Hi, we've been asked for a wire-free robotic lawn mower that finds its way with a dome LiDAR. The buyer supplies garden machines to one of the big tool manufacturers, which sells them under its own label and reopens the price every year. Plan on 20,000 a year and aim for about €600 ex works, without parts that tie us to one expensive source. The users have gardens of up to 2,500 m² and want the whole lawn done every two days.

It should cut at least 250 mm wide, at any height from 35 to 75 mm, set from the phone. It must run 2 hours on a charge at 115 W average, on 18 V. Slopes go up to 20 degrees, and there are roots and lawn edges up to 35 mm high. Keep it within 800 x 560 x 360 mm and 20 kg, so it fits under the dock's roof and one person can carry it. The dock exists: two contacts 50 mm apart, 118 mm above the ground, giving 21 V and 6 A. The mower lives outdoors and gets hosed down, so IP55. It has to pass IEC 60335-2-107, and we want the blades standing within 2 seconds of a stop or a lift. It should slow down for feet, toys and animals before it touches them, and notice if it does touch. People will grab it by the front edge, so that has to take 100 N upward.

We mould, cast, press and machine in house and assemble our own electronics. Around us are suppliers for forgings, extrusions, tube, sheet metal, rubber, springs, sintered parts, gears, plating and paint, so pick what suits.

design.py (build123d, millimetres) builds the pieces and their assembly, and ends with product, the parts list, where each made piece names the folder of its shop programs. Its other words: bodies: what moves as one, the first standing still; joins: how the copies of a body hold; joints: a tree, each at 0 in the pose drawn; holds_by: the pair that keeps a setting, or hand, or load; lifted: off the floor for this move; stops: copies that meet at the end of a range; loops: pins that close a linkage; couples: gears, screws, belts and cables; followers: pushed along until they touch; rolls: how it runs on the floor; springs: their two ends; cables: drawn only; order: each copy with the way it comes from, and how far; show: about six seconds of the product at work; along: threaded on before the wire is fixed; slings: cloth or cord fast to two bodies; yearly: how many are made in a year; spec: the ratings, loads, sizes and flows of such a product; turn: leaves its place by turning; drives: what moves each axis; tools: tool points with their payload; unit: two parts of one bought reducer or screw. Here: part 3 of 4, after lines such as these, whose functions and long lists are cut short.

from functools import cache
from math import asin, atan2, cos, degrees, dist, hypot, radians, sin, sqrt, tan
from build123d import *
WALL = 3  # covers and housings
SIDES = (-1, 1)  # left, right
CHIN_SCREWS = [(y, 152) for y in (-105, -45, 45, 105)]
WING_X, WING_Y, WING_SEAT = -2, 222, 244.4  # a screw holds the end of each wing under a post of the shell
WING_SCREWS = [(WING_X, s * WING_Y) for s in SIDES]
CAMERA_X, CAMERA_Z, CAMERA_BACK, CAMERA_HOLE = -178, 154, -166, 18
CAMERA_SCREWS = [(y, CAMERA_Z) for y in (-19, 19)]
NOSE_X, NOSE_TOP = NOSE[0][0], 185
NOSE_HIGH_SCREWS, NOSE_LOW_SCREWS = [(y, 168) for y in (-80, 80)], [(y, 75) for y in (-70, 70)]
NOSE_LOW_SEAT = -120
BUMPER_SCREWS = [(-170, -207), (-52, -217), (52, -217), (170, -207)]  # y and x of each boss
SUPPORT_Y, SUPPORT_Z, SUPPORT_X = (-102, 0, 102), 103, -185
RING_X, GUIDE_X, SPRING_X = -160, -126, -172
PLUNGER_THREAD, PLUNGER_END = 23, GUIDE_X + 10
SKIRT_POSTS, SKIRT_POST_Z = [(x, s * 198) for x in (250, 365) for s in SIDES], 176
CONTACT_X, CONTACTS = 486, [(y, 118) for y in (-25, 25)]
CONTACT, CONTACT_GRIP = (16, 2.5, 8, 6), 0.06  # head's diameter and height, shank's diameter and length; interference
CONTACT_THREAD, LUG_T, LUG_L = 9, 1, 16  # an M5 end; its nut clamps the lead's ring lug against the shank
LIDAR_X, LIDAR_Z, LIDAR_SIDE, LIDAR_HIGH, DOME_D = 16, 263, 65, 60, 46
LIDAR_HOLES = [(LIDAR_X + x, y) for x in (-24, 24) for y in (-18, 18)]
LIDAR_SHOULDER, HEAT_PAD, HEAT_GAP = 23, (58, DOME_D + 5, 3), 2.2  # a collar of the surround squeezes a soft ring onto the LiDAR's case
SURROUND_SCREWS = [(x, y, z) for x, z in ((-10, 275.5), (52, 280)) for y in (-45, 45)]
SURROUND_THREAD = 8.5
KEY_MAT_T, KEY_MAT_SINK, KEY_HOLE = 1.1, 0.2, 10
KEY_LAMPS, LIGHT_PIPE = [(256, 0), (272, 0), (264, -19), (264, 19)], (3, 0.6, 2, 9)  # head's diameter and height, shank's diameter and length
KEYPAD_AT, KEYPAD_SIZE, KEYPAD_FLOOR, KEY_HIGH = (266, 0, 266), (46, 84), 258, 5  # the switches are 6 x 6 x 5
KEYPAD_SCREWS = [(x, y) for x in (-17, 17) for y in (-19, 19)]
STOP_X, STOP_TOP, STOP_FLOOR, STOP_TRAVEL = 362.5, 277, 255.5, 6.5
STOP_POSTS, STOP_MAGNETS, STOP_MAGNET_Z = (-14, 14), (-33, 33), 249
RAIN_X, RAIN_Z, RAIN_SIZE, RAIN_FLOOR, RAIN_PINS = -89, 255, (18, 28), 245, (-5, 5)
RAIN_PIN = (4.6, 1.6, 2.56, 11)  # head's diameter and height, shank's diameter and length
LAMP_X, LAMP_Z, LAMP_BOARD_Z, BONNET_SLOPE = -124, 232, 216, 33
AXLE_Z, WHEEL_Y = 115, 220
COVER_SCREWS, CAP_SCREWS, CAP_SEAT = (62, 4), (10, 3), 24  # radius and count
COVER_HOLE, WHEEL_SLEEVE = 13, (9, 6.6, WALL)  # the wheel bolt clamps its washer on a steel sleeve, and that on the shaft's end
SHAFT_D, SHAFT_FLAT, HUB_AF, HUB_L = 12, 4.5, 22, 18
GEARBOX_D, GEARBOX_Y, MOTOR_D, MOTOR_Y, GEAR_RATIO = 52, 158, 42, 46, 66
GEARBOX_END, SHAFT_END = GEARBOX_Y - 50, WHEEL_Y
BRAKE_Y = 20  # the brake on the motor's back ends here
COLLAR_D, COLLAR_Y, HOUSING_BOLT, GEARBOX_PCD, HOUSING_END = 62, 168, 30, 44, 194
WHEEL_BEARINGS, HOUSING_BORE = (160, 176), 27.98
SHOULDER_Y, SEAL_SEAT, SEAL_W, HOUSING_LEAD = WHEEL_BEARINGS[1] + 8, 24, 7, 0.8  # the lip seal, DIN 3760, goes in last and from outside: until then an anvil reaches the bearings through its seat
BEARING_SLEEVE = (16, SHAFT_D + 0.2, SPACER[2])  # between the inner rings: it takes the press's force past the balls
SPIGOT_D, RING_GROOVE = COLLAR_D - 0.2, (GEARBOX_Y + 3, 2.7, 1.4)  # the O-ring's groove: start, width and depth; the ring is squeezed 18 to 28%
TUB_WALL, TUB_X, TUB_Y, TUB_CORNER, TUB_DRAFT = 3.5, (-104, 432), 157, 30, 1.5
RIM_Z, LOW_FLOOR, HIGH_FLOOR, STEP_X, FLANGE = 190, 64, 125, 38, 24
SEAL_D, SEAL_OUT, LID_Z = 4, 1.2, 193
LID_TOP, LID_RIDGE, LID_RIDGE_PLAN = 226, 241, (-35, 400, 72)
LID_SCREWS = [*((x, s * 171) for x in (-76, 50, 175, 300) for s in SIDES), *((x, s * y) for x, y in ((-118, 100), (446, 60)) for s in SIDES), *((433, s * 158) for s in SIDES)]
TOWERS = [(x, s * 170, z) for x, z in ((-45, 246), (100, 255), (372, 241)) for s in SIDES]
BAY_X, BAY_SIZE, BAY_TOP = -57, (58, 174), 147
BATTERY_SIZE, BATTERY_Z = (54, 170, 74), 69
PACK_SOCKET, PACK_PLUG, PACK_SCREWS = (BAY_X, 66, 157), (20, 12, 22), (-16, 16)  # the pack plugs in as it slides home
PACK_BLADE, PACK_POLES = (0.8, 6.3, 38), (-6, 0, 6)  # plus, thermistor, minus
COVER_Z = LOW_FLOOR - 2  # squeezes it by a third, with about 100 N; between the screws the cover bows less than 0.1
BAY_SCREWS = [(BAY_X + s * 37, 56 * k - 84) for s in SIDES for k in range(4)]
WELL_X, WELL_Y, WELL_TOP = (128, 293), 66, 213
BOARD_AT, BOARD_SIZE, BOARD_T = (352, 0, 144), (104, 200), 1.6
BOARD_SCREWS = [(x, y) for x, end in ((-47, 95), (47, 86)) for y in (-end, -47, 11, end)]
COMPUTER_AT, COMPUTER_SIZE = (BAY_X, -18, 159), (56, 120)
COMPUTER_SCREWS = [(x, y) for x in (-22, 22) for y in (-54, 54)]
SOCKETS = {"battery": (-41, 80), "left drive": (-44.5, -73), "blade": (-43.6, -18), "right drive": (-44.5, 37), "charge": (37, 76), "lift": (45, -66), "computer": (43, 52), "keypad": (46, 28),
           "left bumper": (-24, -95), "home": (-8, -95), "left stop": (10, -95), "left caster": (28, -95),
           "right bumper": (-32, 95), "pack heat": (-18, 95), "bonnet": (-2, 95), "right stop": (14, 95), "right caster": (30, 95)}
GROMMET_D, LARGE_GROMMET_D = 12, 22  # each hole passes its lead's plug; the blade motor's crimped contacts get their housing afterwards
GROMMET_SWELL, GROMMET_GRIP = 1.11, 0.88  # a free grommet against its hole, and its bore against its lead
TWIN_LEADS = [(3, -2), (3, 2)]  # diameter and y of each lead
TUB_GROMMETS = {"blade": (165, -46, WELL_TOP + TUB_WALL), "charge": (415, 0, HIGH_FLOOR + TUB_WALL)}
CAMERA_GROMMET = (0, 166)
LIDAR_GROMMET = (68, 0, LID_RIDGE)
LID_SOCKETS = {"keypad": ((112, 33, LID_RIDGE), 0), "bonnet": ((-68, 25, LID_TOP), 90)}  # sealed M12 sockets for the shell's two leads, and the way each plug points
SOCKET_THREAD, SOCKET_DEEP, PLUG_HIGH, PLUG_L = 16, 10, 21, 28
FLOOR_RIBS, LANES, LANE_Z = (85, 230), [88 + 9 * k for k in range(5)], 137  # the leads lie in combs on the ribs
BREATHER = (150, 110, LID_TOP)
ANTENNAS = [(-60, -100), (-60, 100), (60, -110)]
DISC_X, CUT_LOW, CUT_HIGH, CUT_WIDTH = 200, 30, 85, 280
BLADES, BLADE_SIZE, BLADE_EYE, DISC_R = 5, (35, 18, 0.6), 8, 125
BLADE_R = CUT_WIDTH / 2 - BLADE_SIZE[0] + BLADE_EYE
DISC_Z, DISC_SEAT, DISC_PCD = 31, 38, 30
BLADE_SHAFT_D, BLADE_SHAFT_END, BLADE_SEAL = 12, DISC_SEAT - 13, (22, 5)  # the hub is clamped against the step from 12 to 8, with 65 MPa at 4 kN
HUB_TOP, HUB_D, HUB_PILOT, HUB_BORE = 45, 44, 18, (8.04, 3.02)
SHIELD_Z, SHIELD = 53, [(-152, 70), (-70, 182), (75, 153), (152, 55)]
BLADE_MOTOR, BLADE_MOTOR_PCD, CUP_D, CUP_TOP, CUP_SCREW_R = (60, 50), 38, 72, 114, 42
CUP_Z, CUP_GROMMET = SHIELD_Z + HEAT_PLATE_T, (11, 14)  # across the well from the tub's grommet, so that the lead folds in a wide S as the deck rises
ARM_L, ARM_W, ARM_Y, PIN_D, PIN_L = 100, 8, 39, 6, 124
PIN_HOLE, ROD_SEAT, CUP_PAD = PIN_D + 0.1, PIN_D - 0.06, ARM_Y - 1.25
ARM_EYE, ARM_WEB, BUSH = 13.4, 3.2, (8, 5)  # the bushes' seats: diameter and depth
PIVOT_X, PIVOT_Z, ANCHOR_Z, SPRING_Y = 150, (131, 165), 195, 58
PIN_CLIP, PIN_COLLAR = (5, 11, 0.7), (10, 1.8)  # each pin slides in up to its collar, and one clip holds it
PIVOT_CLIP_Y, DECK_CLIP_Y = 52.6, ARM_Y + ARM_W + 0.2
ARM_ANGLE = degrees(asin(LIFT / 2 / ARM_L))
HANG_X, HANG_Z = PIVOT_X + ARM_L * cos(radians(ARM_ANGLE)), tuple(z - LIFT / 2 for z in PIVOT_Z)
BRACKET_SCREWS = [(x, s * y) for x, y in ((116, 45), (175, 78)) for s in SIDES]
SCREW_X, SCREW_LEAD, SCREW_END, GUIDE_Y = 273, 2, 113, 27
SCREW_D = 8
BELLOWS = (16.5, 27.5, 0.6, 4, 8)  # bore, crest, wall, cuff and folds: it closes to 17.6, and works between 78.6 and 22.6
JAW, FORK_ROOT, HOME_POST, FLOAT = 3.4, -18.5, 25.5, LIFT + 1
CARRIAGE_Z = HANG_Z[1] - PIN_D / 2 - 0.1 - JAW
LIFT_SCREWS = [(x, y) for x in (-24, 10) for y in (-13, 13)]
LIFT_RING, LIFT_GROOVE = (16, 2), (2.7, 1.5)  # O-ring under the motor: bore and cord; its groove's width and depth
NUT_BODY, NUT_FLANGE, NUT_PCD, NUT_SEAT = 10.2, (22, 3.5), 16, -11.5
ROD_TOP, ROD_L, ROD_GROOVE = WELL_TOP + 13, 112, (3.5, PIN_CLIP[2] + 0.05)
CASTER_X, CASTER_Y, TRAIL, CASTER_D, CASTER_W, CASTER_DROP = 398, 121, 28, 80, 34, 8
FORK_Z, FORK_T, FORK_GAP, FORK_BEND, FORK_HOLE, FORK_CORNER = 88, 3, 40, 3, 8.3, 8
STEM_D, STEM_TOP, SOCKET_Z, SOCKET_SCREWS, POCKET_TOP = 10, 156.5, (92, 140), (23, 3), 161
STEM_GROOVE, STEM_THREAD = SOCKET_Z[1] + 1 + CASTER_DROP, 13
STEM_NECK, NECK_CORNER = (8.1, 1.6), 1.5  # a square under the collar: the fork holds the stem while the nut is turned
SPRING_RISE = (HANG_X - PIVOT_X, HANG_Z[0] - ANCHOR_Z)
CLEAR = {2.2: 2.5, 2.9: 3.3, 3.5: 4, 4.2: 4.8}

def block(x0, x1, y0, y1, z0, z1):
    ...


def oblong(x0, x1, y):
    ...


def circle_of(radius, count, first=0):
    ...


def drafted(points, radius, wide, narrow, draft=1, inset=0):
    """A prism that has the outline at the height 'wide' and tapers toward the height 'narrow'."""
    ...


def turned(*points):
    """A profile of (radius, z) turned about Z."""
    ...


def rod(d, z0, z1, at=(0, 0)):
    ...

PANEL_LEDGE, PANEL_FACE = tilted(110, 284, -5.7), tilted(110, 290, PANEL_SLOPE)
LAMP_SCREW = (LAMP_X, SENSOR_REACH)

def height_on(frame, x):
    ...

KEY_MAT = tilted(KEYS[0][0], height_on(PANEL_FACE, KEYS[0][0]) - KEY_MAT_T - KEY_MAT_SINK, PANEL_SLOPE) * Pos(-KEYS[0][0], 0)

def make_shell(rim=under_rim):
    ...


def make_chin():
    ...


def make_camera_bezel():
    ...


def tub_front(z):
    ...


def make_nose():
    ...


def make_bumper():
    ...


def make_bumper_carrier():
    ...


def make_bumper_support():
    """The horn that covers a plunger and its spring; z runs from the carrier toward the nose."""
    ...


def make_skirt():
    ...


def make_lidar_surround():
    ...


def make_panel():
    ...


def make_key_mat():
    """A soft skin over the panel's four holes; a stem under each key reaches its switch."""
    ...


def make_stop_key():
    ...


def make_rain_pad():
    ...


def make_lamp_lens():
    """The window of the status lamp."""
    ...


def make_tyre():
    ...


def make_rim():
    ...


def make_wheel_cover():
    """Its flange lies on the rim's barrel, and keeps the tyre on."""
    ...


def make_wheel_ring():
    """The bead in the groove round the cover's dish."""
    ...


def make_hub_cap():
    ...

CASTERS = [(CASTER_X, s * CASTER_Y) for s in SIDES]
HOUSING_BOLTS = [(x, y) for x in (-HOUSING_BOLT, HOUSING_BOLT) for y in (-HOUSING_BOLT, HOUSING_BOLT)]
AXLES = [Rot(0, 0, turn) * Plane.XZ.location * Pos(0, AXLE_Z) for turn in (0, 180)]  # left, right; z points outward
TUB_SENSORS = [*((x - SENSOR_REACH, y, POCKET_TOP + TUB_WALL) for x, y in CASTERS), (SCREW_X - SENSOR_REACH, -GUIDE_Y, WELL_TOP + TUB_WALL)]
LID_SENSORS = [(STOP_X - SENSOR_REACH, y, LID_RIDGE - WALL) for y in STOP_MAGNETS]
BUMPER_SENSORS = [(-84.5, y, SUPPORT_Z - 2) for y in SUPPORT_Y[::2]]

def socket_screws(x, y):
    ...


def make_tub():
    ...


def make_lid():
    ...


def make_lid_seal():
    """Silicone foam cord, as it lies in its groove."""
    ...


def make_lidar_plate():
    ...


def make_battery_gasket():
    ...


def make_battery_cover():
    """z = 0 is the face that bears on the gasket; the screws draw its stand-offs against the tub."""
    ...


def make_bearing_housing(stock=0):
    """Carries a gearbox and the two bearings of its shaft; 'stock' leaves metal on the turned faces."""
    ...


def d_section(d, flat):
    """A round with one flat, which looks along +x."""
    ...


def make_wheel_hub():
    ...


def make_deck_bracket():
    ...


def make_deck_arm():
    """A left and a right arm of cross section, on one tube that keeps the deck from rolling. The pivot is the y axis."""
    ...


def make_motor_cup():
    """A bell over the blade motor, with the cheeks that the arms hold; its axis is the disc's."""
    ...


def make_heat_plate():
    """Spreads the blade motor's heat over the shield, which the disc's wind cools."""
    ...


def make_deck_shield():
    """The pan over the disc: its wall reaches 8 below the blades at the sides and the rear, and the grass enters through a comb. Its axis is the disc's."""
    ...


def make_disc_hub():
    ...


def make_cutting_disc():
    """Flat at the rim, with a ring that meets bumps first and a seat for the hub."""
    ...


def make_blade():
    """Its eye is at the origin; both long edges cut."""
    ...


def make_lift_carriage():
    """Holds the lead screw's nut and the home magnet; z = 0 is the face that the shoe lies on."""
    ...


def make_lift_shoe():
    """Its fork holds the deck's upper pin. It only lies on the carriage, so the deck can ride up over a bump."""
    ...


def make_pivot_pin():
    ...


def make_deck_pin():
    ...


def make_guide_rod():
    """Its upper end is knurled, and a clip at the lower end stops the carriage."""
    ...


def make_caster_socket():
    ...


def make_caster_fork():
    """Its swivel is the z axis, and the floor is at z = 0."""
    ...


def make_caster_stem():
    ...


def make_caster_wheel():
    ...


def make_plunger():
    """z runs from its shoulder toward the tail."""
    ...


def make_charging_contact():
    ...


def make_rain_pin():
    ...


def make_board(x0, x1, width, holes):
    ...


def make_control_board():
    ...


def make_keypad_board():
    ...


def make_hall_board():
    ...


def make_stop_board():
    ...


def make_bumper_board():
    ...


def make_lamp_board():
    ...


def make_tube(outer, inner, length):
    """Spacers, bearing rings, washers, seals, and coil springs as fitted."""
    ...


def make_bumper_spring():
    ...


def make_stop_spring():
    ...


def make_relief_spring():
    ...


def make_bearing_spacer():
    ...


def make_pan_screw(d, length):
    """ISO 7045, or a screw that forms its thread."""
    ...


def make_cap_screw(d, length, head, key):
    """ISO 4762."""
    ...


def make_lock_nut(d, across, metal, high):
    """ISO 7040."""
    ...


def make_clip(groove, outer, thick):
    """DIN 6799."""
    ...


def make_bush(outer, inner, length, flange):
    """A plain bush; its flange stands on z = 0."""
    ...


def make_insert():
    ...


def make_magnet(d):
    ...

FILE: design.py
def make_grommet(hole, leads):
    """Its flange stands on z = 0, and a lip holds it behind the wall."""
    r = hole / 2 * GROMMET_SWELL
    with BuildPart() as grommet:
        add(turned((0, -6), (hole / 2 - 0.4, -6), (r + 0.5, -4.2), (r + 0.5, -3.7), (r, -3.7), (r, 0), (r + 2, 0), (r + 1.5, 2.5), (0, 2.5)))
        add([rod(d * GROMMET_GRIP, -7, 3, (0, y)) for d, y in leads], mode=Mode.SUBTRACT)
    return grommet.part


def make_breather():
    r = GROMMET_D / 2
    return turned((4.8, -6), (r - 0.4, -6), (r + 0.35, -WALL - 0.6), (r - 0.05, -WALL - 0.05), (r - 0.05, 0), (8.5, 0), (8.5, 4), (7, 5.5), (0, 5.5), (0, 2), (4.8, 2))


GEARBOX_HOLES, BLADE_MOTOR_HOLES = circle_of(GEARBOX_PCD / 2, 4, 45), circle_of(BLADE_MOTOR_PCD / 2, 4, 45)


def make_drive_motor():
    """Case and stator, with the brake's case on the back. Brake, motor and gearbox come screwed together, as one gear motor."""
    r, z0, z1 = MOTOR_D / 2, MOTOR_Y, GEARBOX_END
    with BuildPart() as motor:
        add(turned((0, BRAKE_Y), (r - 1.5, BRAKE_Y), (r, BRAKE_Y + 1.5), (r, z1), (8, z1), (8, z1 + 1.5), (2.55, z1 + 1.5), (2.55, z1 - 7), (13.3, z1 - 7), (13.3, z0 + 12), (2.55, z0 + 12),
                   (2.55, z0), (15, z0), (15, z0 - 4), (2.55, z0 - 4), (2.55, BRAKE_Y + 5), (0, BRAKE_Y + 5)))
    return motor.part


def make_drive_rotor():
    z0, z1 = MOTOR_Y, GEARBOX_END
    with BuildPart() as rotor:
        add([rod(5, BRAKE_Y + 5.1, z1 + 13), rod(26, z0 + 12.5, z1 - 7.5), rod(29, z0 - 3.5, z0 - 0.5)])  # shaft, magnets and the brake's disc
        add(block(2, 3, -3, 3, z1 + 5, z1 + 13), mode=Mode.SUBTRACT)
    return rotor.part


def make_sun_pinion():
    """Drawn at its pitch circle, on the flat of the motor's shaft."""
    with BuildPart() as pinion:
        with BuildSketch():
            Circle(4.5)
            add(d_section(5, 2), mode=Mode.SUBTRACT)
        extrude(amount=8)
    return pinion.part


def make_gearbox():
    r, z0, z1 = GEARBOX_D / 2, GEARBOX_END, GEARBOX_Y
    with BuildPart() as gearbox:
        add(turned((18, z0 + 4), (8, z0 + 4), (8, z0), (r - 1, z0), (r, z0 + 1), (r, z1), (13.9, z1), (13.9, z1 + 2), (10, z1 + 2), (10, z1), (6.05, z1), (6.05, z1 - 8), (18, z1 - 8)))
        add([rod(4, z1 - 10, z1, at) for at in GEARBOX_HOLES], mode=Mode.SUBTRACT)
    return gearbox.part


def make_output_shaft():
    """The last planet carrier with its shaft: a flat for the hub, and a tapped end."""
    with BuildPart() as shaft:
        add([rod(35, GEARBOX_END + 13.5, GEARBOX_Y - 8.05), rod(SHAFT_D, GEARBOX_Y - 9, SHAFT_END)])
        add([block(SHAFT_FLAT, 10, -10, 10, WHEEL_Y - HUB_L, SHAFT_END), rod(6, SHAFT_END - 16, SHAFT_END)], mode=Mode.SUBTRACT)
    return shaft.part


def make_blade_motor():
    (d, high), z, bore = BLADE_MOTOR, CUP_Z, BLADE_SHAFT_D / 2 + 0.05
    with BuildPart() as motor:
        add(turned((bore, z), (d / 2, z), (d / 2, z + high - 2), (d / 2 - 2, z + high), (0, z + high), (0, z + high - 2), (bore, z + high - 2), (bore, z + high - 9), (17.3, z + high - 9), (17.3, z + 11), (bore, z + 11)))
        add([rod(4, z, z + 9, at) for at in BLADE_MOTOR_HOLES], mode=Mode.SUBTRACT)
    return motor.part


def make_blade_rotor():
    top, shoulder = CUP_Z + BLADE_MOTOR[1], DISC_SEAT - WALL + 0.5
    with BuildPart() as rotor:
        add([rod(34, CUP_Z + 11.05, top - 9.05), rod(BLADE_SHAFT_D, HUB_TOP, top - 2.5), rod(8, shoulder, HUB_TOP), rod(6, BLADE_SHAFT_END, shoulder)])
        add(block(3, 5, -5, 5, shoulder, HUB_TOP), mode=Mode.SUBTRACT)
    return rotor.part


def make_blade_screw():
    """M4 with a shoulder that leaves the blade 0.4 of play; z = 0 is the shoulder's end."""
    with BuildPart() as screw:
        add(turned((0, -5.5), (2, -5.5), (2, 0), (3, 0), (3, 1), (5.5, 1), (5.5, 2), (4, 3.2), (0, 3.2)))
        add([block(-2.4, 2.4, -0.4, 0.4, 1.6, 4), block(-0.4, 0.4, -2.4, 2.4, 1.6, 4)], mode=Mode.SUBTRACT)
    return screw.part


def make_lift_motor():
    """Worm gearbox, motor and encoder; its output stands on the z axis."""
    with BuildPart() as motor:
        add([block(-31, 15, -17, 17, 0, 24), Plane.YZ * rod(23, -62, -31, (4, 12)), Plane.YZ * rod(20, -68, -62, (4, 12))])
        add([rod(12.1, 0, 20), *(rod(3, 0, 7, at) for at in LIFT_SCREWS)], mode=Mode.SUBTRACT)
    return motor.part


def make_lead_screw():
    """The gear motor's output shaft, which turns in its bearings and ends in the Tr8x2 thread; z = 0 is the motor's face."""
    r, tip = SCREW_D / 2, SCREW_END - WELL_TOP - TUB_WALL
    return turned((0, tip), (r - 1, tip), (r, tip + 1), (r, -3), (6, -3), (6, 19.95), (0, 19.95))


def make_lead_nut():
    """The usual flanged nut, 15 long; z = 0 is the face of its flange that carries the load."""
    across, thick = NUT_FLANGE
    with BuildPart() as nut:
        add([rod(NUT_BODY, -5, 10), rod(across, -thick, 0)])
        add([rod(SCREW_D + 0.1, -5, 10), *(rod(3.5, -thick, 0, at) for at in circle_of(NUT_PCD / 2, 4))], mode=Mode.SUBTRACT)
    return nut.part


def make_bellows():
    """From the shoe's collar to the tub's."""
    length, (bore, crest, wall, cuff, folds) = WELL_TOP - CARRIAGE_Z - JAW, BELLOWS
    line = [(bore / 2, 0), *(((bore, crest)[k % 2] / 2, cuff + k * (length - 2 * cuff) / (2 * folds)) for k in range(2 * folds + 1)), (bore / 2, length)]
    return turned(*line[::-1], *((r + wall, z) for r, z in line))


def make_lidar():
    """65 x 65 x 60 with its dome; four M3 holes on 48 x 36 and an M12 angle plug."""
    half = LIDAR_SIDE / 2
    with BuildPart() as lidar:
        add([drafted(oblong(-half, half, half), 6, 0, 18, 0), drafted(oblong(-half, half, half), 6, 18, LIDAR_SHOULDER, 35), rod(DOME_D + 4, LIDAR_SHOULDER, 38)])
        add([Plane.YZ * rod(14, half, LIDAR_GROMMET[0] - LIDAR_X + 6, (0, 12)), rod(11, 1, 12, (LIDAR_GROMMET[0] - LIDAR_X, 0))])
        add([rod(3, 0, 7, (x - LIDAR_X, y)) for x, y in LIDAR_HOLES], mode=Mode.SUBTRACT)
    return lidar.part


def make_lidar_dome():
    r, crown = DOME_D / 2, LIDAR_HIGH - 38
    with BuildPart() as dome:
        with BuildSketch(Plane.XZ):
            with BuildLine():
                Polyline((9, crown), (0, crown), (0, 0), (r, 0))
                RadiusArc((r, 0), (9, crown), -(r + 1))
            make_face()
        revolve(axis=Axis.Z)
    return dome.part


def make_camera():
    """z = 0 is the face of its ears, and it looks along +z."""
    with BuildPart() as camera:
        add([block(-5, 5, -23, 23, -1.5, 0), block(-10, 10, -13, 13, -14, 0), rod(13, 0, 6), rod(8.8, 0, CAMERA_BACK - CAMERA_X - 1.5)])
        add([rod(CLEAR[2.2], -2, 1, (0, y)) for y, _ in CAMERA_SCREWS], mode=Mode.SUBTRACT)
    return camera.part


def make_computer():
    with BuildPart() as computer:
        add(make_board(-COMPUTER_SIZE[0] / 2, COMPUTER_SIZE[0] / 2, COMPUTER_SIZE[1], COMPUTER_SCREWS))
        add([block(-22, 22, -46, 22, BOARD_T, 8), *(block(x - 0.8, x + 0.8, -46, 22, 8, 24) for x in range(-20, 21, 5))])
        add([block(-2, 14, 36, 57, BOARD_T, 15), block(-24, -10, 28, 38, BOARD_T, 8), block(16, 26, 26, 46, BOARD_T, 9)])
    return computer.part


def make_battery():
    w, l, high = BATTERY_SIZE
    with BuildPart() as battery:
        Box(w, l, high, align=(Align.CENTER, Align.CENTER, Align.MIN))
        fillet(edges().filter_by(Axis.Z), 6)
        with Locations((0, PACK_SOCKET[1], high)):
            Box(PACK_PLUG[0] + 0.8, PACK_PLUG[1] + 0.8, 18, mode=Mode.SUBTRACT)
        with Locations([(x, PACK_SOCKET[1], high) for x in PACK_POLES]):
            Box(PACK_BLADE[0], PACK_BLADE[1] + 0.7, 34, mode=Mode.SUBTRACT)
    return battery.part


def make_pack_socket():
    """Its flange lies on z = 0, and its blades point down."""
    x, y, deep = PACK_PLUG[0] / 2, PACK_PLUG[1] / 2, PACK_PLUG[2]
    with BuildPart() as socket:
        add([block(-21, 21, -y, y, 0, 2.5), drafted(oblong(-x, x, y), 1, 2 - deep, 8, 0), drafted(oblong(-x, x, y), 1, 2 - deep, -deep, 20)])
        add([*(rod(CLEAR[2.9], 0, 3, (u, 0)) for u in PACK_SCREWS), *(Pos(u, 0) * make_pack_blade() for u in PACK_POLES)], mode=Mode.SUBTRACT)
    return socket.part


def make_pack_blade():
    thick, wide, length = PACK_BLADE
    return block(-thick / 2, thick / 2, -wide / 2, wide / 2, 9 - length, 9)


def make_lid_socket():
    """An M12 socket with an M16 thread for the wall; its flange, with an O-ring let in, stands on z = 0."""
    with BuildPart() as socket:
        add([rod(SOCKET_THREAD, -SOCKET_DEEP, 0), rod(12, 0, 12)])
        with BuildSketch():
            RegularPolygon(9.5, 6, major_radius=False)
        extrude(amount=3)
    return socket.part


def make_socket_nut():
    with BuildPart() as nut:
        with BuildSketch():
            RegularPolygon(9.5, 6, major_radius=False)
            Circle(SOCKET_THREAD / 2, mode=Mode.SUBTRACT)
        extrude(amount=3)
    return nut.part


def make_angle_plug():
    """An M12 plug, as it stands on its socket; the lead leaves along +x."""
    with BuildPart() as plug:
        add([rod(15, 4, 14), rod(13, 14, PLUG_HIGH + 6), Plane.YZ * rod(10, 0, PLUG_L, (0, PLUG_HIGH))])
        add(rod(12, 4, 12), mode=Mode.SUBTRACT)
    return plug.part


def make_ring_lug():
    """For M5 and 2.5 mm2; its barrel lies along +x."""
    with BuildPart() as lug:
        add([rod(10, 0, LUG_T), block(0, 10, -2, 2, 0, LUG_T), Plane.YZ * rod(4.5, 8, LUG_L, (0, 2.25))])
        add(rod(5.3, 0, LUG_T), mode=Mode.SUBTRACT)
    return lug.part


def make_pin_socket():
    """A sprung crimp contact; z = 0 is the tip of the pin that it grips."""
    bore = RAIN_PIN[2] / 2 - 0.02
    return turned((0, 0), (bore, 0), (bore, 4.6), (bore + 0.4, 5), (2, 5), (2, -2), (1.3, -2), (1.3, -6), (0, -6))


def make_light_pipe():
    head, high, d, length = LIGHT_PIPE
    return turned((0, -length), (d / 2 - 0.2, -length), (d / 2, 0.5 - length), (d / 2, 0), (head / 2, 0), (head / 2 - high, high), (0, high))


def facing(point, way):
    """A place whose z axis points that way."""
    return Plane(point, z_dir=way).location


UP, DOWN, AHEAD, ASTERN, LEFT, RIGHT = (0, 0, 1), (0, 0, -1), (-1, 0, 0), (1, 0, 0), (0, -1, 0), (0, 1, 0)
OVER = Rot(180, 0, 0)
OUTWARD = (LEFT, RIGHT)
WHEELS = [axle * Pos(0, 0, WHEEL_Y) for axle in AXLES]
DECK, LIFT_AT = Pos(DISC_X, 0), Pos(SCREW_X, 0, WELL_TOP + TUB_WALL)
CARRIAGE = Pos(SCREW_X, 0, CARRIAGE_Z)
BLADE_PIVOTS = [DECK * Rot(0, 0, 360 * k / BLADES) * Pos(BLADE_R, 0) for k in range(BLADES)]
SWIVELS = [Pos(*at) for at in CASTERS]
CASTER_AXLES = [swivel * Pos(TRAIL, 0, CASTER_D / 2) * Rot(90, 0, 0) for swivel in SWIVELS]
PLUNGERS = [facing((SPRING_X, y, SUPPORT_Z), ASTERN) for y in SUPPORT_Y]
CAMERA_AT = Pos(CAMERA_X, 0, CAMERA_Z) * Rot(0, -90, 0)
PIVOT_PINS, DECK_PINS = ([Pos(x, 0, z) * Rot(-90, 0, 0) for z in heights] for x, heights in ((PIVOT_X, (*PIVOT_Z, ANCHOR_Z)), (HANG_X, HANG_Z)))  # lower arms, upper arms, the springs' anchor
GUIDE_ROD = Pos(SCREW_X, GUIDE_Y, ROD_TOP - ROD_L)
SPRING_WAY = Vector(SPRING_RISE[0], 0, SPRING_RISE[1]).normalized()
SPRING_ENDS = [(Vector(PIVOT_X, s * SPRING_Y, ANCHOR_Z) + SPRING_WAY * PIN_D / 2, Vector(HANG_X, s * SPRING_Y, HANG_Z[0]) - SPRING_WAY * PIN_D / 2) for s in SIDES]
CUP_LEAD = (DISC_X + CUP_GROMMET[0], CUP_GROMMET[1])
FORK_OUT = FORK_GAP / 2 + FORK_T
LID_PLUGS = [Pos(at) * Rot(0, 0, turn) for at, turn in LID_SOCKETS.values()]
LUGS = [Pos(CONTACT_X - CONTACT[3], y, z) * Rot(0, -90, 0) for y, z in CONTACTS]
RAIN_TIP = RAIN_Z - 1.5 - RAIN_PIN[3]

if __name__ == "__main__":
    small, medium, large = make_pan_screw(2.9, 9.5), make_pan_screw(3.5, 13), make_pan_screw(4.2, 16)
    tiny, m3x8, m3x10, m4x8, m4x12 = (make_pan_screw(*size) for size in ((2.2, 6.5), (3, 8), (3, 10), (4, 8), (4, 12)))
    nut5, nut8, washer6 = make_lock_nut(5, 8, 4.4, 5.9), make_lock_nut(8, 13, 6.8, 9.2), make_tube(12, 6.4, 1.6)
    magnet, pin_clip, blade = make_magnet(6), make_clip(*PIN_CLIP), make_blade()

    def each(part, places):
        return [place * part for place in places]

    assembly = Compound(children=[
        # chassis
        Location() * make_tub(),  # Tub-1
        Location() * make_lid_seal(),  # Lid seal-1
        Location() * make_lid(),  # Lid-1
        *each(large, [Pos(x, y, LID_Z + WALL) for x, y in LID_SCREWS]),  # Lid screw
        *each(make_grommet(LARGE_GROMMET_D, [(5, 0)]), [Pos(TUB_GROMMETS["blade"]), Pos(LIDAR_GROMMET), Pos(*CUP_LEAD, CUP_TOP)]),  # Large grommet
        facing((tub_front(CAMERA_GROMMET[1]), *CAMERA_GROMMET), AHEAD) * make_grommet(GROMMET_D, [(4, 0)]),  # Small grommet-1
        Pos(TUB_GROMMETS["charge"]) * make_grommet(GROMMET_D, TWIN_LEADS),  # Twin grommet-1
        LID_PLUGS[0] * make_lid_socket(),  # Keypad socket-1
        LID_PLUGS[1] * make_lid_socket(),  # Bonnet socket-1
        *each(make_socket_nut(), [plug * Pos(0, 0, -WALL) * OVER for plug in LID_PLUGS]),  # Socket nut
        LID_PLUGS[0] * make_angle_plug(),  # Keypad plug-1
        LID_PLUGS[1] * make_angle_plug(),  # Bonnet plug-1
        Pos(BREATHER) * make_breather(),  # Breather-1
        # battery
        Pos(BAY_X, 0, BATTERY_Z) * make_battery(),  # Battery-1
        Pos(BAY_X, 0, BATTERY_Z + BATTERY_SIZE[2]) * block(-20, 20, -45, 45, 0, 6),  # Battery pad-1
        Pos(PACK_SOCKET) * make_pack_socket(),  # Battery socket-1
        *each(make_pack_blade(), [Pos(PACK_SOCKET) * Pos(x, 0) for x in PACK_POLES]),  # Battery contact
        *each(small, [Pos(PACK_SOCKET) * Pos(x, 0, 2.5) for x in PACK_SCREWS]),  # Battery socket screw
        Pos(BAY_X, 0, COVER_Z) * make_battery_gasket(),  # Battery gasket-1
        Pos(BAY_X, 0, COVER_Z) * make_battery_cover(),  # Battery cover-1
        *each(large, [Pos(x, y, COVER_Z - WALL) * OVER for x, y in BAY_SCREWS]),  # Battery cover screw
        # boards and sensors
        Pos(BOARD_AT) * make_control_board(),  # Control board-1
        *each(small, [Pos(BOARD_AT) * Pos(x, y, BOARD_T) for x, y in BOARD_SCREWS]),  # Control board screw
        Pos(COMPUTER_AT) * make_computer(),  # Computer-1
        *each(small, [Pos(COMPUTER_AT) * Pos(x, y, BOARD_T) for x, y in COMPUTER_SCREWS]),  # Computer screw
        *each(make_hall_board(), [Pos(at) for at in TUB_SENSORS]),  # Hall board
        *each(make_stop_board(), [Pos(at) * OVER for at in LID_SENSORS]),  # Stop board
        *each(make_bumper_board(), [Pos(at) * Rot(0, 0, 180) for at in BUMPER_SENSORS]),  # Bumper board
        *each(make_pan_screw(2.9, 8), [*(Pos(x, y, z + BOARD_T) for x, y, z in (*TUB_SENSORS, *BUMPER_SENSORS)), *(Pos(x, y, z - BOARD_T) * OVER for x, y, z in LID_SENSORS)]),  # Hall board screw
        *each(block(-10, 10, -25, 25, -0.5, 0), [Pos(x, y, LID_TOP - WALL) for x, y in ANTENNAS]),  # Antenna
        Pos(LIDAR_X, 0, LIDAR_Z - 3) * make_lidar_plate(),  # LiDAR plate-1
        Pos(LIDAR_X, 0, LIDAR_Z) * make_lidar(),  # LiDAR-1
        Pos(LIDAR_X, 0, LIDAR_Z + 38) * make_lidar_dome(),  # LiDAR dome-1
        *each(m3x10, [Pos(x, y, LIDAR_Z - 3 - WALL) * OVER for x, y in LIDAR_HOLES]),  # LiDAR screw
        Pos(LIDAR_X, 0, LIDAR_Z + LIDAR_SHOULDER) * make_tube(*HEAT_PAD),  # Heat pad-1
        # drive units
        *each(make_bearing_housing(), AXLES),  # Bearing housing
        *each(Solid.make_torus(SPIGOT_D / 2 - RING_GROOVE[2] + 1, 1), [axle * Pos(0, 0, RING_GROOVE[0] + RING_GROOVE[1] / 2) for axle in AXLES]),  # Housing O-ring
        *each(make_tube(SEAL_SEAT + 0.2, SHAFT_D, SEAL_W), [axle * Pos(0, 0, HOUSING_END - SEAL_W) for axle in AXLES]),  # Wheel shaft seal
        *each(make_tube(28, 17.2, 8), [axle * Pos(0, 0, z) for axle in AXLES for z in WHEEL_BEARINGS]),  # Wheel bearing outer ring
        *each(make_tube(17.1, 12, 8), [axle * Pos(0, 0, z) for axle in AXLES for z in WHEEL_BEARINGS]),  # Wheel bearing inner ring
        *each(make_bearing_spacer(), [axle * Pos(0, 0, WHEEL_BEARINGS[0] + 8) for axle in AXLES]),  # Bearing spacer
        *each(make_tube(*BEARING_SLEEVE), [axle * Pos(0, 0, WHEEL_BEARINGS[0] + 8) for axle in AXLES]),  # Bearing sleeve
        *each(make_drive_motor(), AXLES),  # Drive motor
        *each(make_drive_rotor(), AXLES),  # Drive rotor
        *each(make_sun_pinion(), [axle * Pos(0, 0, GEARBOX_END + 5) for axle in AXLES]),  # Sun pinion
        *each(make_gearbox(), AXLES),  # Gearbox
        *each(make_output_shaft(), AXLES),  # Output shaft
        *each(make_cap_screw(4, 12, 7, 3), [axle * Pos(x, y, GEARBOX_Y + 4) for axle in AXLES for x, y in GEARBOX_HOLES]),  # Gearbox screw
        *each(large, [axle * Pos(x, y, COLLAR_Y + 4) for axle in AXLES for x, y in HOUSING_BOLTS]),  # Housing screw
        # wheels
        *each(make_wheel_hub(), WHEELS),  # Wheel hub
        *each(make_rim(), WHEELS),  # Rim
        *each(make_tyre(), WHEELS),  # Tyre
        *each(make_wheel_cover(), WHEELS),  # Wheel cover
        *each(medium, [wheel * Pos(x, y, 9) * OVER for wheel in WHEELS for x, y in circle_of(*COVER_SCREWS)]),  # Wheel cover screw
        *each(make_wheel_ring(), WHEELS),  # Wheel ring
        *each(make_tube(*WHEEL_SLEEVE), WHEELS),  # Wheel sleeve
        *each(washer6, [wheel * Pos(0, 0, WALL) for wheel in WHEELS]),  # Wheel washer
        *each(make_cap_screw(6, 16, 10, 5), [wheel * Pos(0, 0, WALL + 1.6) for wheel in WHEELS]),  # Wheel bolt
        *each(make_hub_cap(), WHEELS),  # Hub cap
        *each(make_pan_screw(2.2, 8), [wheel * Pos(x, y, CAP_SEAT) for wheel in WHEELS for x, y in circle_of(*CAP_SCREWS, 45)]),  # Hub cap screw
        # height drive
        LIFT_AT * Pos(0, 0, -LIFT_GROOVE[1] / 2) * Solid.make_torus(sum(LIFT_RING) / 2, LIFT_RING[1] / 2),  # Lift O-ring-1
        LIFT_AT * make_lift_motor(),  # Lift motor-1
        *each(m3x8, [LIFT_AT * Pos(x, y, -TUB_WALL) * OVER for x, y in LIFT_SCREWS]),  # Lift motor screw
        LIFT_AT * make_lead_screw(),  # Lead screw-1
        CARRIAGE * Pos(0, 0, NUT_SEAT) * make_lead_nut(),  # Lead nut-1
        *each(small, [CARRIAGE * Pos(x, y, NUT_SEAT - NUT_FLANGE[1]) * OVER for x, y in circle_of(NUT_PCD / 2, 2)]),  # Lead nut screw
        CARRIAGE * make_lift_carriage(),  # Lift carriage-1
        CARRIAGE * make_lift_shoe(),  # Lift shoe-1
        CARRIAGE * Pos(0, 0, JAW) * make_bellows(),  # Bellows-1
        GUIDE_ROD * make_guide_rod(),  # Guide rod-1
        GUIDE_ROD * Pos(0, 0, ROD_GROOVE[0]) * Rot(0, 0, 180) * pin_clip,  # Rod clip-1
        CARRIAGE * Pos(0, -GUIDE_Y, HOME_POST - 3) * magnet,  # Home magnet-1
        # parallelogram
        Location() * make_deck_bracket(),  # Deck bracket-1
        *each(large, [Pos(x, y, HIGH_FLOOR - 4) * OVER for x, y in BRACKET_SCREWS]),  # Bracket screw
        *each(make_deck_arm(), [Pos(PIVOT_X, 0, z) * Rot(0, ARM_ANGLE, 0) for z in PIVOT_Z]),  # Deck arm
        *each(make_pivot_pin(), [pin * Pos(0, 0, -PIN_L / 2) for pin in PIVOT_PINS]),  # Pivot pin
        *each(make_deck_pin(), [pin * Pos(0, 0, -PIN_L / 2) for pin in DECK_PINS]),  # Deck pin
        *each(pin_clip, [pin * Pos(0, 0, PIVOT_CLIP_Y) for pin in PIVOT_PINS]),  # Pivot clip
        *each(pin_clip, [pin * Pos(0, 0, DECK_CLIP_Y) for pin in DECK_PINS]),  # Deck clip
        *each(make_bush(BUSH[0] + 0.06, PIN_D + 0.06, 4, 12), [*(facing((PIVOT_X, s * (ARM_Y + ARM_W), z), (0, s, 0)) for z in PIVOT_Z for s in SIDES), *(facing((HANG_X, s * CUP_PAD, z), (0, s, 0)) for z in HANG_Z for s in SIDES)]),  # Arm bush
        *each(make_relief_spring(), [facing(top, SPRING_WAY) for top, _ in SPRING_ENDS]),  # Relief spring
        # deck and disc
        DECK * make_motor_cup(),  # Motor cup-1
        DECK * Pos(0, 0, SHIELD_Z) * make_heat_plate(),  # Heat plate-1
        DECK * make_deck_shield(),  # Deck shield-1
        *each(medium, [DECK * Pos(x, y, SHIELD_Z - WALL) * OVER for x, y in circle_of(CUP_SCREW_R, 4)]),  # Cup screw
        DECK * Pos(0, 0, SHIELD_Z - BLADE_SEAL[1]) * make_tube(BLADE_SEAL[0] + 0.2, BLADE_SHAFT_D, BLADE_SEAL[1]),  # Blade shaft seal-1
        DECK * make_blade_motor(),  # Blade motor-1
        DECK * make_blade_rotor(),  # Blade rotor-1
        *each(m4x12, [DECK * Pos(x, y, SHIELD_Z - WALL) * OVER for x, y in BLADE_MOTOR_HOLES]),  # Blade motor screw
        DECK * make_disc_hub(),  # Disc hub-1
        DECK * Pos(0, 0, DISC_SEAT - WALL) * OVER * washer6,  # Hub washer-1

        DECK * Pos(0, 0, DISC_SEAT - WALL - 1.6) * OVER * make_lock_nut(6, 10, 5.2, 7),  # Hub nut-1
        DECK * make_cutting_disc(),  # Cutting disc-1
        *each(m4x8, [DECK * Pos(x, y, DISC_SEAT - WALL) * OVER for x, y in circle_of(DISC_PCD / 2, 4)]),  # Disc screw
        *each(make_insert(), [pivot * Pos(0, 0, DISC_Z) * OVER for pivot in BLADE_PIVOTS]),  # Blade insert
        *each(blade, [pivot * Pos(0, 0, CUT_LOW) for pivot in BLADE_PIVOTS]),  # Blade
        *each(make_blade_screw(), [pivot * Pos(0, 0, DISC_Z) * OVER for pivot in BLADE_PIVOTS]),  # Blade screw
        # casters
        *each(make_caster_socket(), [swivel * Rot(0, 0, -90 * s) for swivel, s in zip(SWIVELS, SIDES)]),  # Caster socket
        *each(large, [Pos(x, y, HIGH_FLOOR - 4) * OVER for at in CASTERS for x, y in socket_screws(*at)]),  # Socket screw
        *each(make_bush(12.06, 10.03, 8, 17), [swivel * place for swivel in SWIVELS for place in (Pos(0, 0, SOCKET_Z[0]) * OVER, Pos(0, 0, SOCKET_Z[1]))]),  # Caster bush
        *each(make_caster_stem(), SWIVELS),  # Caster stem
        *each(make_clip(8, 16, 1), [swivel * Pos(0, 0, STEM_GROOVE) for swivel in SWIVELS]),  # Stem clip
        *each(magnet, [swivel * Pos(0, 0, STEM_TOP) for swivel in SWIVELS]),  # Caster magnet
        *each(make_caster_fork(), SWIVELS),  # Caster fork
        *each(nut8, [swivel * Pos(0, 0, FORK_Z - FORK_T) * OVER for swivel in SWIVELS]),  # Stem nut
        *each(make_caster_wheel(), CASTER_AXLES),  # Caster wheel
        *each(make_tube(22, 12.6, 7), [axle * Pos(0, 0, z) for axle in CASTER_AXLES for z in (CASTER_W / 2 - 7, -CASTER_W / 2)]),  # Caster bearing outer ring
        *each(make_tube(12.5, 8, 7), [axle * Pos(0, 0, z) for axle in CASTER_AXLES for z in (CASTER_W / 2 - 7, -CASTER_W / 2)]),  # Caster bearing inner ring
        *each(make_tube(12, 8.2, CASTER_W - 14), [axle * Pos(0, 0, 7 - CASTER_W / 2) for axle in CASTER_AXLES]),  # Caster sleeve
        *each(make_tube(12, 8.2, (FORK_GAP - CASTER_W) / 2), [axle * Pos(0, 0, z) for axle in CASTER_AXLES for z in (CASTER_W / 2, -FORK_GAP / 2)]),  # Caster spacer
        *each(make_cap_screw(8, 60, 13, 6), [axle * Pos(0, 0, FORK_OUT) for axle in CASTER_AXLES]),  # Caster bolt
        *each(nut8, [axle * Pos(0, 0, -FORK_OUT) * OVER for axle in CASTER_AXLES]),  # Caster nut
        # nose, camera and bumper
        Location() * make_nose(),  # Nose-1
        *each(large, [facing((tub_front(z) + TUB_WALL + 0.1, y, z), ASTERN) for y, z in NOSE_HIGH_SCREWS]),  # Upper nose screw
        *each(large, [facing((NOSE_LOW_SEAT, y, z), AHEAD) for y, z in NOSE_LOW_SCREWS]),  # Lower nose screw
        Location() * make_chin(),  # Chin-1
        *each(medium, [facing((NOSE_X + WALL * 0.85, y, z), ASTERN) for y, z in CHIN_SCREWS]),  # Chin screw
        *each(medium, [Pos(x, y, WING_SEAT) * OVER for x, y in WING_SCREWS]),  # Chin screw
        CAMERA_AT * make_camera_bezel(),  # Camera bezel-1
        CAMERA_AT * Pos(0, 0, -1.2) * rod(12, 0, 1.2),  # Camera window-1
        CAMERA_AT * Pos(0, 0, CAMERA_X - CAMERA_BACK) * make_camera(),  # Camera-1
        *each(tiny, [facing((CAMERA_BACK + 1.5, y, z), ASTERN) for y, z in CAMERA_SCREWS]),  # Camera screw
        Location() * make_bumper(),  # Bumper-1
        Location() * make_bumper_carrier(),  # Bumper carrier-1
        *each(medium, [facing((x + WALL, y, SUPPORT_Z), ASTERN) for y, x in BUMPER_SCREWS]),  # Bumper screw
        *each(make_bumper_support(), [facing((SUPPORT_X, y, SUPPORT_Z), ASTERN) for y in SUPPORT_Y]),  # Bumper support
        *each(make_plunger(), PLUNGERS),  # Plunger
        *each(nut5, [facing((SUPPORT_X - WALL, y, SUPPORT_Z), AHEAD) for y in SUPPORT_Y]),  # Plunger nut
        *each(make_bumper_spring(), PLUNGERS),  # Bumper spring
        *each(make_clip(7, 14, 0.9), [Pos(GUIDE_X, y, SUPPORT_Z) * Rot(0, 90, 0) for y in SUPPORT_Y]),  # Plunger clip
        *each(make_magnet(8), [facing((PLUNGER_END, y, SUPPORT_Z), ASTERN) for y in SUPPORT_Y[::2]]),  # Bumper magnet
        # shell and what it carries
        Location() * make_shell(),  # Shell-1
        *each(large, [Pos(x, y, z - WALL) * OVER for x, y, z in TOWERS]),  # Shell screw
        Location() * make_lidar_surround(),  # LiDAR surround-1
        *each(m3x10, [Pos(x, y, z - WALL) * OVER for x, y, z in SURROUND_SCREWS]),  # Surround screw
        Pos(KEYPAD_AT) * make_keypad_board(),  # Keypad board-1
        *each(small, [Pos(KEYPAD_AT) * Pos(x, y, BOARD_T) for x, y in KEYPAD_SCREWS]),  # Keypad screw
        Location() * make_panel(),  # Panel-1
        KEY_MAT * make_key_mat(),  # Key mat-1
        *each(make_light_pipe(), [Pos(x, y, height_on(PANEL_FACE, x) - KEY_MAT_SINK) for x, y in KEY_LAMPS]),  # Light pipe
        Location() * make_stop_key(),  # Stop key-1
        *each(make_stop_spring(), [Pos(STOP_X, y, STOP_FLOOR) for y in STOP_POSTS]),  # Stop spring
        *each(make_tube(10, 3.2, 0.8), [Pos(STOP_X, y, STOP_FLOOR - WALL - 0.8) for y in STOP_POSTS]),  # Stop washer
        *each(small, [Pos(STOP_X, y, STOP_FLOOR - WALL - 0.8) * OVER for y in STOP_POSTS]),  # Stop screw
        *each(magnet, [Pos(STOP_X, y, STOP_MAGNET_Z) for y in STOP_MAGNETS]),  # Stop magnet
        Location() * make_rain_pad(),  # Rain pad-1
        *each(make_rain_pin(), [Pos(RAIN_X, y, RAIN_Z - 1.5) for y in RAIN_PINS]),  # Rain pin
        *each(make_pin_socket(), [Pos(RAIN_X, y, RAIN_TIP) for y in RAIN_PINS]),  # Rain pin socket
        Location() * make_lamp_lens(),  # Lamp lens-1
        Pos(*LAMP_SCREW, LAMP_BOARD_Z) * Rot(0, 0, -90) * make_lamp_board(),  # Lamp board-1
        Pos(*LAMP_SCREW, LAMP_BOARD_Z) * OVER * small,  # Lamp screw-1
        Location() * make_skirt(),  # Skirt-1
        *each(large, [Pos(x, y, SKIRT_POST_Z - WALL) * OVER for x, y in SKIRT_POSTS]),  # Skirt screw
        *each(make_charging_contact(), [facing((CONTACT_X, y, z), ASTERN) for y, z in CONTACTS]),  # Charging contact
        *each(make_ring_lug(), LUGS),  # Charging lug
        *each(nut5, [lug * Pos(0, 0, LUG_T) for lug in LUGS]),  # Contact nut
    ])


def copies(name, *numbers):
    """Copies 1 to n, or those listed."""
    return [f"{name}-{k}" for k in (range(1, numbers[0] + 1) if len(numbers) == 1 else numbers)]


def put(names, way=UP, travel=40):
    return {"put": [names] if isinstance(names, str) else names, "from": way, "travel": travel}


def group(name, first, *steps):
    return {"group": name, "steps": [{"put": [first] if isinstance(first, str) else first}, *steps]}


def back(way):
    return tuple(-v for v in way)


def made(material, finish, **words):
    return {"material": material, "finish": finish, **words}


def bought(name, finish=None, material=None, grams=None, **words):
    return {k: v for k, v in {"bought": name, "finish": finish, "material": material, "grams": grams, **words}.items() if v}


def tapped(d, pitch, places, mouth, floor, male=False):
    return [{"male": male, "d": d, "pitch": pitch, "from": [x, y, mouth], "to": [x, y, floor]} for x, y in places]


BLUE_GREY, CHARCOAL, BLACK, RED, STEEL = "#6f7e96 plastic", "#2f3138 plastic", "#17181b plastic", "#ee2a3c plastic", "stainless steel"
WHEEL_MOTOR = f"brushless gear motor 18 V 45 W 3300 rpm with Hall sensors, spring-applied brake 0.1 N m 5 W and planetary gearbox {GEARBOX_D} mm, {GEAR_RATIO}:1, 15 N m"
MOWING_MOTOR = "brushless motor 18 V 100 W 2500 rpm with Hall sensors, IP65"
WORM_MOTOR = "worm gear motor 18 V 3 W 120 rpm 0.12 N m with encoder, shaft seal, Tr8x2 lead screw as its shaft and flanged bronze nut"
SCANNER = "360 degree LiDAR 65 x 65 x 60, 9 to 27 V 6.5 W, IP67"
PACK_CONNECTOR = "blind-mate connector 35 A with three 6.3 mm blades"
CENTRE = [(0, 0)]

MADE = {
    "Shell": made("ASA", BLUE_GREY), "Chin": made("ASA", BLUE_GREY), "Rain pad": made("ASA", BLUE_GREY),
    "LiDAR surround": made("aluminium A380", "#6f7e96 paint", threads=[hole for x, y, z in SURROUND_SCREWS for hole in tapped(3, 0.5, [(x, y)], z, z + SURROUND_THREAD)]),
    "Nose": made("PP-GF30", CHARCOAL), "Skirt": made("PP-GF30", CHARCOAL), "Panel": made("PC", "#48484b plastic"), "Key mat": made("rubber EPDM", "#3d3d40 plastic"), "Stop key": made("ASA", RED),
    "Lamp lens": made("PC", "white plastic"), "Camera bezel": made("PC", BLACK),
    "Bumper": made("PC-ABS", "#414143 plastic"), "Bumper carrier": made("PC-ABS", BLACK), "Bumper support": made("PA6-GF30", BLACK),
    "Plunger": made("stainless steel 304", STEEL, threads=tapped(5, 0.8, CENTRE, -PLUNGER_THREAD, -2, True)),
    "Tub": made("PP-GF30", CHARCOAL), "Lid": made("PC-ABS", CHARCOAL), "Battery cover": made("PP-GF30", CHARCOAL), "Battery gasket": made("foam", "black foam"),  # closed-cell EPDM foam
    "LiDAR plate": made("aluminium 5052-H32", "aluminium"), "Heat plate": made("aluminium 5052-H32", "aluminium"), "Bearing housing": made("aluminium A380", "aluminium"), "Bearing spacer": made("aluminium 6061-T6", "aluminium"),
    "Wheel hub": made("sintered stainless steel", STEEL), "Rim": made("PA6-GF30", BLACK), "Tyre": made("rubber NR", "black rubber"),
    "Wheel cover": made("ASA", "#3a3b43 plastic"), "Wheel ring": made("ASA", RED), "Hub cap": made("ASA", "#3a3b43 plastic"),
    "Lift carriage": made("PA6", "white plastic"), "Lift shoe": made("acetal (POM)", "white plastic"), "Deck bracket": made("PA6-GF30", BLACK), "Deck arm": made("PA6-GF30", "grey plastic"),
    "Motor cup": made("PA6-GF30", BLACK), "Deck shield": made("PP-GF30", CHARCOAL), "Cutting disc": made("PA6-GF30", "dark grey plastic"),
    "Disc hub": made("aluminium 6061-T6", "aluminium", threads=tapped(4, 0.7, circle_of(DISC_PCD / 2, 4), DISC_SEAT, HUB_TOP)), "Blade": made("stainless steel 420", STEEL),
    "Caster socket": made("PA6-GF30", BLACK), "Caster fork": made("steel DC01", "zinc steel"), "Caster wheel": made("PA6", BLACK),
    "Caster stem": made("stainless steel 304", STEEL, threads=tapped(8, 1.25, CENTRE, FORK_Z - STEM_THREAD, FORK_Z - STEM_NECK[1] - 1.25, True)),
    "Charging contact": made("brass C260", "nickel", threads=tapped(5, 0.8, CENTRE, -CONTACT[3] - CONTACT_THREAD, -CONTACT[3] - 0.8, True)), "Rain pin": made("stainless steel 304", STEEL),
    **{name: made("stainless steel 304", STEEL) for name in ("Pivot pin", "Deck pin", "Guide rod", "Bumper spring", "Stop spring", "Relief spring")},
    **{name: made("FR4", "green plastic") for name in ("Control board", "Keypad board", "Hall board", "Stop board", "Bumper board", "Lamp board")},
}
BOUGHT = {
    **{f"{name} screw": bought("TAPPING 4.2x16") for name in ("Lid", "Battery cover", "Housing", "Bracket", "Socket", "Lower nose", "Shell", "Skirt")},
    **{f"{name} screw": bought("TAPPING 3.5x13") for name in ("Wheel cover", "Cup", "Chin", "Bumper")},
    **{f"{name} screw": bought("TAPPING 2.9x9.5") for name in ("Control board", "Computer", "Keypad", "Stop", "Lamp", "Battery socket", "Lead nut")},
    "Hall board screw": bought("TAPPING 2.9x8"), "Camera screw": bought("TAPPING 2.2x6.5"), "Hub cap screw": bought("TAPPING 2.2x8", "blackened steel"),
    # screws that pass through the sealed housing have an O-ring let into the underside of the head
    **{f"{name} screw": bought(f"{size} sealing, with locking patch", STEEL, STEEL) for name, size in (("LiDAR", "ISO7045 M3x10"), ("Lift motor", "ISO7045 M3x8"), ("Gearbox", "ISO4762 M4x12"))}, "Upper nose screw": bought("TAPPING 4.2x16 sealing"),
    **{name: bought(f"{size} with locking patch", STEEL, STEEL) for name, size in (("Surround screw", "ISO7045 M3x10"), ("Blade motor screw", "ISO7045 M4x12"), ("Disc screw", "ISO7045 M4x8"), ("Wheel bolt", "ISO4762 M6x16"))},
    "Caster bolt": bought("ISO4762 M8x60", "zinc steel"), "Wheel washer": bought("ISO7089 M6"), "Hub washer": bought("ISO7089 M6"), "Wheel sleeve": bought("compression limiter 6.6 x 9 x 3", STEEL, STEEL),
    "Hub nut": bought("ISO7040 M6"), "Plunger nut": bought("ISO7040 M5"), "Contact nut": bought("ISO7040 M5"), "Stem nut": bought("ISO7040 M8"), "Caster nut": bought("ISO7040 M8"),
    "Blade insert": bought("INSERT M4x6"), "Housing O-ring": bought("ORING 58x2"),
    **{f"{name} clip": bought(f"DIN6799 {size}", STEEL, STEEL) for name, size in (("Stem", 8), ("Plunger", 7), ("Pivot", 5), ("Deck", 5), ("Rod", 5))}, "Lift O-ring": bought("ORING 16x2"),
    **{f"{name} magnet": bought("MAGNET 6x3") for name in ("Home", "Caster", "Stop")}, "Bumper magnet": bought("MAGNET 8x3"),
    **{f"{name} bearing {ring} ring": bought(f"sealed ball bearing {size}-2RS", "steel", "steel") for name, size in (("Wheel", 6001), ("Caster", 608)) for ring in ("outer", "inner")},
    "Blade screw": bought("shoulder screw M4 x 5.5, shoulder 6 x 1, with locking patch", STEEL, STEEL, 2, threads=tapped(4, 0.7, CENTRE, 0, -5.5, True)),
    "Stop washer": bought("washer 3.2 x 10 x 0.8", STEEL, STEEL), "Bearing sleeve": bought("spacer 12.2 x 16 x 8", STEEL, STEEL), "Caster sleeve": bought("spacer 8.2 x 12 x 20", STEEL, STEEL), "Caster spacer": bought("spacer 8.2 x 12 x 3", STEEL, STEEL),
    "Arm bush": bought("flanged plain bush 6 x 8 x 5", "white plastic", "acetal (POM)"), "Caster bush": bought("flanged plain bush 10 x 12 x 9", "white plastic", "acetal (POM)"),
    "Wheel shaft seal": bought("radial lip seal 12 x 24 x 7", "black rubber", "rubber NBR"), "Blade shaft seal": bought("radial lip seal 12 x 22 x 5", "black rubber", "rubber NBR"),
    "Lid seal": bought("silicone foam cord 4 mm", "grey rubber", "foam"), "Battery pad": bought("self-adhesive foam pad 90 x 40 x 6", "black foam", "foam"),
    **{f"{name} grommet": bought(f"split sealing grommet for a {hole} mm hole and {leads}", "black rubber", "rubber EPDM") for name, hole, leads in (
        ("Large", LARGE_GROMMET_D, "a 5 mm lead"), ("Small", GROMMET_D, "a 4 mm lead"), ("Twin", GROMMET_D, "two 3 mm leads"))},
    **{f"{name} socket": bought(f"M12 panel socket, {poles} poles, keyed, IP67, with O-ring and lead", "nickel", "brass", 14, threads=[*tapped(SOCKET_THREAD, 1.5, CENTRE, -SOCKET_DEEP, 0, True), *tapped(12, 1, CENTRE, 3, 12, True)]) for name, poles in (("Keypad", 12), ("Bonnet", 4))},
    **{f"{name} plug": bought(f"M12 angle plug, {poles} poles, keyed, IP67, with lead", BLACK, "PA6", 14, threads=tapped(12, 1, CENTRE, 4, 12)) for name, poles in (("Keypad", 12), ("Bonnet", 4))},
    "Socket nut": bought("gland lock nut M16x1.5", "nickel", "brass", 3, threads=tapped(SOCKET_THREAD, 1.5, CENTRE, 0, 3)),
    "Charging lug": bought("crimp ring lug M5 for 2.5 mm2, tinned", "tin", "copper", 1), "Rain pin socket": bought("crimp socket contact for a 2.5 mm pin", "nickel", "brass", 0.5),
    "Light pipe": bought("light pipe 2 x 9 with head", "#3fe08a plastic", "PC"), "Heat pad": bought("soft thermal gap pad 5 W/mK, ring 51 x 58 x 3", "grey rubber", "silicone"),
    "Breather": bought("snap-in vent plug 12 mm with PTFE membrane and sealing lip", BLACK, "PA6"),
    "Bellows": bought("bellows 17 x 29, 20 to 80 long", "black rubber", "rubber EPDM"),
    "Drive motor": bought(WHEEL_MOTOR, "blackened steel", "steel", 450), "Drive rotor": bought(WHEEL_MOTOR, "steel", "steel", 150),
    "Sun pinion": bought(WHEEL_MOTOR, "steel", "steel", 4), "Gearbox": bought(WHEEL_MOTOR, "steel", "steel", 410, threads=tapped(4, 0.7, GEARBOX_HOLES, GEARBOX_Y, GEARBOX_Y - 10)),
    "Output shaft": bought(WHEEL_MOTOR, "steel", "steel", 270, threads=tapped(6, 1, CENTRE, SHAFT_END, SHAFT_END - 16)),
    "Blade motor": bought(MOWING_MOTOR, "aluminium", "aluminium", 400, threads=tapped(4, 0.7, BLADE_MOTOR_HOLES, CUP_Z, CUP_Z + 9)),
    "Blade rotor": bought(MOWING_MOTOR, "steel", "steel", 230, threads=tapped(6, 1, CENTRE, BLADE_SHAFT_END, DISC_SEAT - WALL + 0.5, True)),
    "Lift motor": bought(WORM_MOTOR, "zinc steel", "steel", 160, threads=tapped(3, 0.5, LIFT_SCREWS, 0, 7)),
    "Lead screw": bought(WORM_MOTOR, STEEL, STEEL, 51), "Lead nut": bought(WORM_MOTOR, "bronze", "bronze", 12),
    "LiDAR": bought(SCANNER, "#8d939c paint", "aluminium", 235, threads=tapped(3, 0.5, [(x - LIDAR_X, y) for x, y in LIDAR_HOLES], 0, 7)), "LiDAR dome": bought(SCANNER, "#0f2c55 plastic", "PC", 30),
    "Camera": bought("USB camera module 5 V 1 W, IP67", BLACK, "PC", 14), "Camera window": bought("glass window 12 x 1.2", "clear", "glass"),
    "Computer": bought("single-board computer 12 V 10 W with heat sink, Wi-Fi, 4G and GPS", "blackened steel", "aluminium", 190),
    "Antenna": bought("self-adhesive film antenna 50 x 20", BLACK, "PET", 2),
    "Battery": bought("lithium-ion pack 18 V 15 Ah, 5S5P 18650, with protection board, thermistor and plug", "blue plastic", "ABS", 1400),
    "Battery socket": bought(PACK_CONNECTOR, BLACK, "PA6", 9), "Battery contact": bought(PACK_CONNECTOR, "brass", "brass", 1.6),
}


def side(name, k, count):
    """The copies of a piece that belong to the left (k = 1) or the right (2) side."""
    return [f"{name}-{n + 1}" for n in range((k - 1) * count, k * count)]


def of_side(k, *names):
    return [f"{name}-{k}" for name in names]


def drive_unit(k):
    out, (first, second) = OUTWARD[k - 1], (2 * k - 1, 2 * k)
    rings = [[f"Wheel bearing {ring} ring-{n}" for ring in ("outer", "inner")] for n in (first, second)]
    return [group(f"drive unit {k}", f"Bearing housing-{k}", put(rings[1], back(out)), put(f"Bearing spacer-{k}", back(out)), put(f"Bearing sleeve-{k}", back(out)), put(rings[0], back(out)),
                  put(of_side(k, "Drive motor", "Drive rotor", "Sun pinion", "Gearbox", "Output shaft"), back(out), 70), put(side("Gearbox screw", k, 4), out, 45), put(f"Wheel shaft seal-{k}", out, 45),
                  {"put": [f"Housing O-ring-{k}"], "from": back(out), "travel": 150}),
            put(f"@drive unit {k}", out, 180), put(side("Housing screw", k, 4), out)]


def wheel(k):
    out = OUTWARD[k - 1]
    return [group(f"wheel {k}", f"Rim-{k}", put(f"Wheel hub-{k}", back(out)), put(f"Wheel sleeve-{k}", out), put(f"Tyre-{k}", out, 60), put(f"Wheel cover-{k}", out), put(side("Wheel cover screw", k, 4), back(out), 50), put(f"Wheel ring-{k}", out)),
            put(f"@wheel {k}", out, 70), put(f"Wheel washer-{k}", out), put(f"Wheel bolt-{k}", out, 50), put(f"Hub cap-{k}", out), put(side("Hub cap screw", k, 3), out)]


def caster(k):
    rings, bushes = [[f"Caster bearing {ring} ring-{n}" for ring in ("outer", "inner")] for n in (2 * k - 1, 2 * k)], side("Caster bush", k, 2)
    return [group(f"caster socket {k}", f"Caster socket-{k}", put(bushes[0], DOWN), put(bushes[1]), put(f"Caster stem-{k}", DOWN, 80), put(f"Stem clip-{k}", AHEAD, 20), put(f"Caster magnet-{k}")),
            put(f"@caster socket {k}", DOWN, 120), put(side("Socket screw", k, 3), DOWN, 80), put(f"Caster fork-{k}", DOWN), put(f"Stem nut-{k}", DOWN, 70),
            group(f"caster wheel {k}", f"Caster wheel-{k}", put(rings[0], LEFT), put(f"Caster sleeve-{k}", RIGHT), put(rings[1], RIGHT)),
            put(f"@caster wheel {k}", DOWN, 70), put(side("Caster spacer", k, 2), DOWN), put(f"Caster bolt-{k}", LEFT, 62), put(f"Caster nut-{k}", RIGHT, 20)]


def socket(name, shift=0):
    """Where a cable enters its plug on the control board, and a point above it."""
    x, y = BOARD_AT[0] + SOCKETS[name][0] + shift, SOCKETS[name][1]
    return [(x, y, BOARD_AT[2] + 22, DOWN), (x, y, BOARD_AT[2] + BOARD_T + 2, DOWN)]


def cable(d, colour, *points):
    """Points are (x, y, z, direction), on the frame unless a body is named after them."""
    return {"d": d, "finish": f"{colour} rubber", "through": [[p[4] if len(p) > 4 else "frame", list(p[:3]), list(p[3])] for p in points]}


def hall_lead(x, y, z, turn, way=1):
    """The plug of a small board, and a point clear of it."""
    x, y = x - 8 * cos(radians(turn)), y - 8 * sin(radians(turn))
    return [(x, y, z + way * 3, (0, 0, way)), (x, y, z + way * 10, (0, 0, way))]


def lane(y, up=0):
    """A straight run through both combs."""
    return [(x, y, LANE_Z + up, ASTERN) for x in (FLOOR_RIBS[0] - 5, FLOOR_RIBS[1] + 5)]


def through(grommet, way, body="frame", shift=0):
    x, y, z = grommet
    return [(x, y + shift, z + dz, way, body) for dz in ((-7, 4) if way == UP else (4, -7))]


def lid_socket(name):
    """Where a lead leaves a socket inside the lid."""
    (x, y, z), _ = LID_SOCKETS[name]
    return (x, y, z - SOCKET_DEEP, DOWN)


def lid_plug(name):
    """A point clear of a plug's tail, and the tail."""
    (x, y, z), turn = LID_SOCKETS[name]
    u, v = round(cos(radians(turn))), round(sin(radians(turn)))
    return [(x + u * far, y + v * far, z + PLUG_HIGH, (-u, -v, 0)) for far in (PLUG_L + 8, PLUG_L)]


PC_X, PC_Y, PC_Z = COMPUTER_AT
GROMMETS = {"Tub-1": ["Large grommet-1", "Twin grommet-1", "Small grommet-1"], "Lid-1": ["Large grommet-2"], "Motor cup-1": ["Large grommet-3"]}
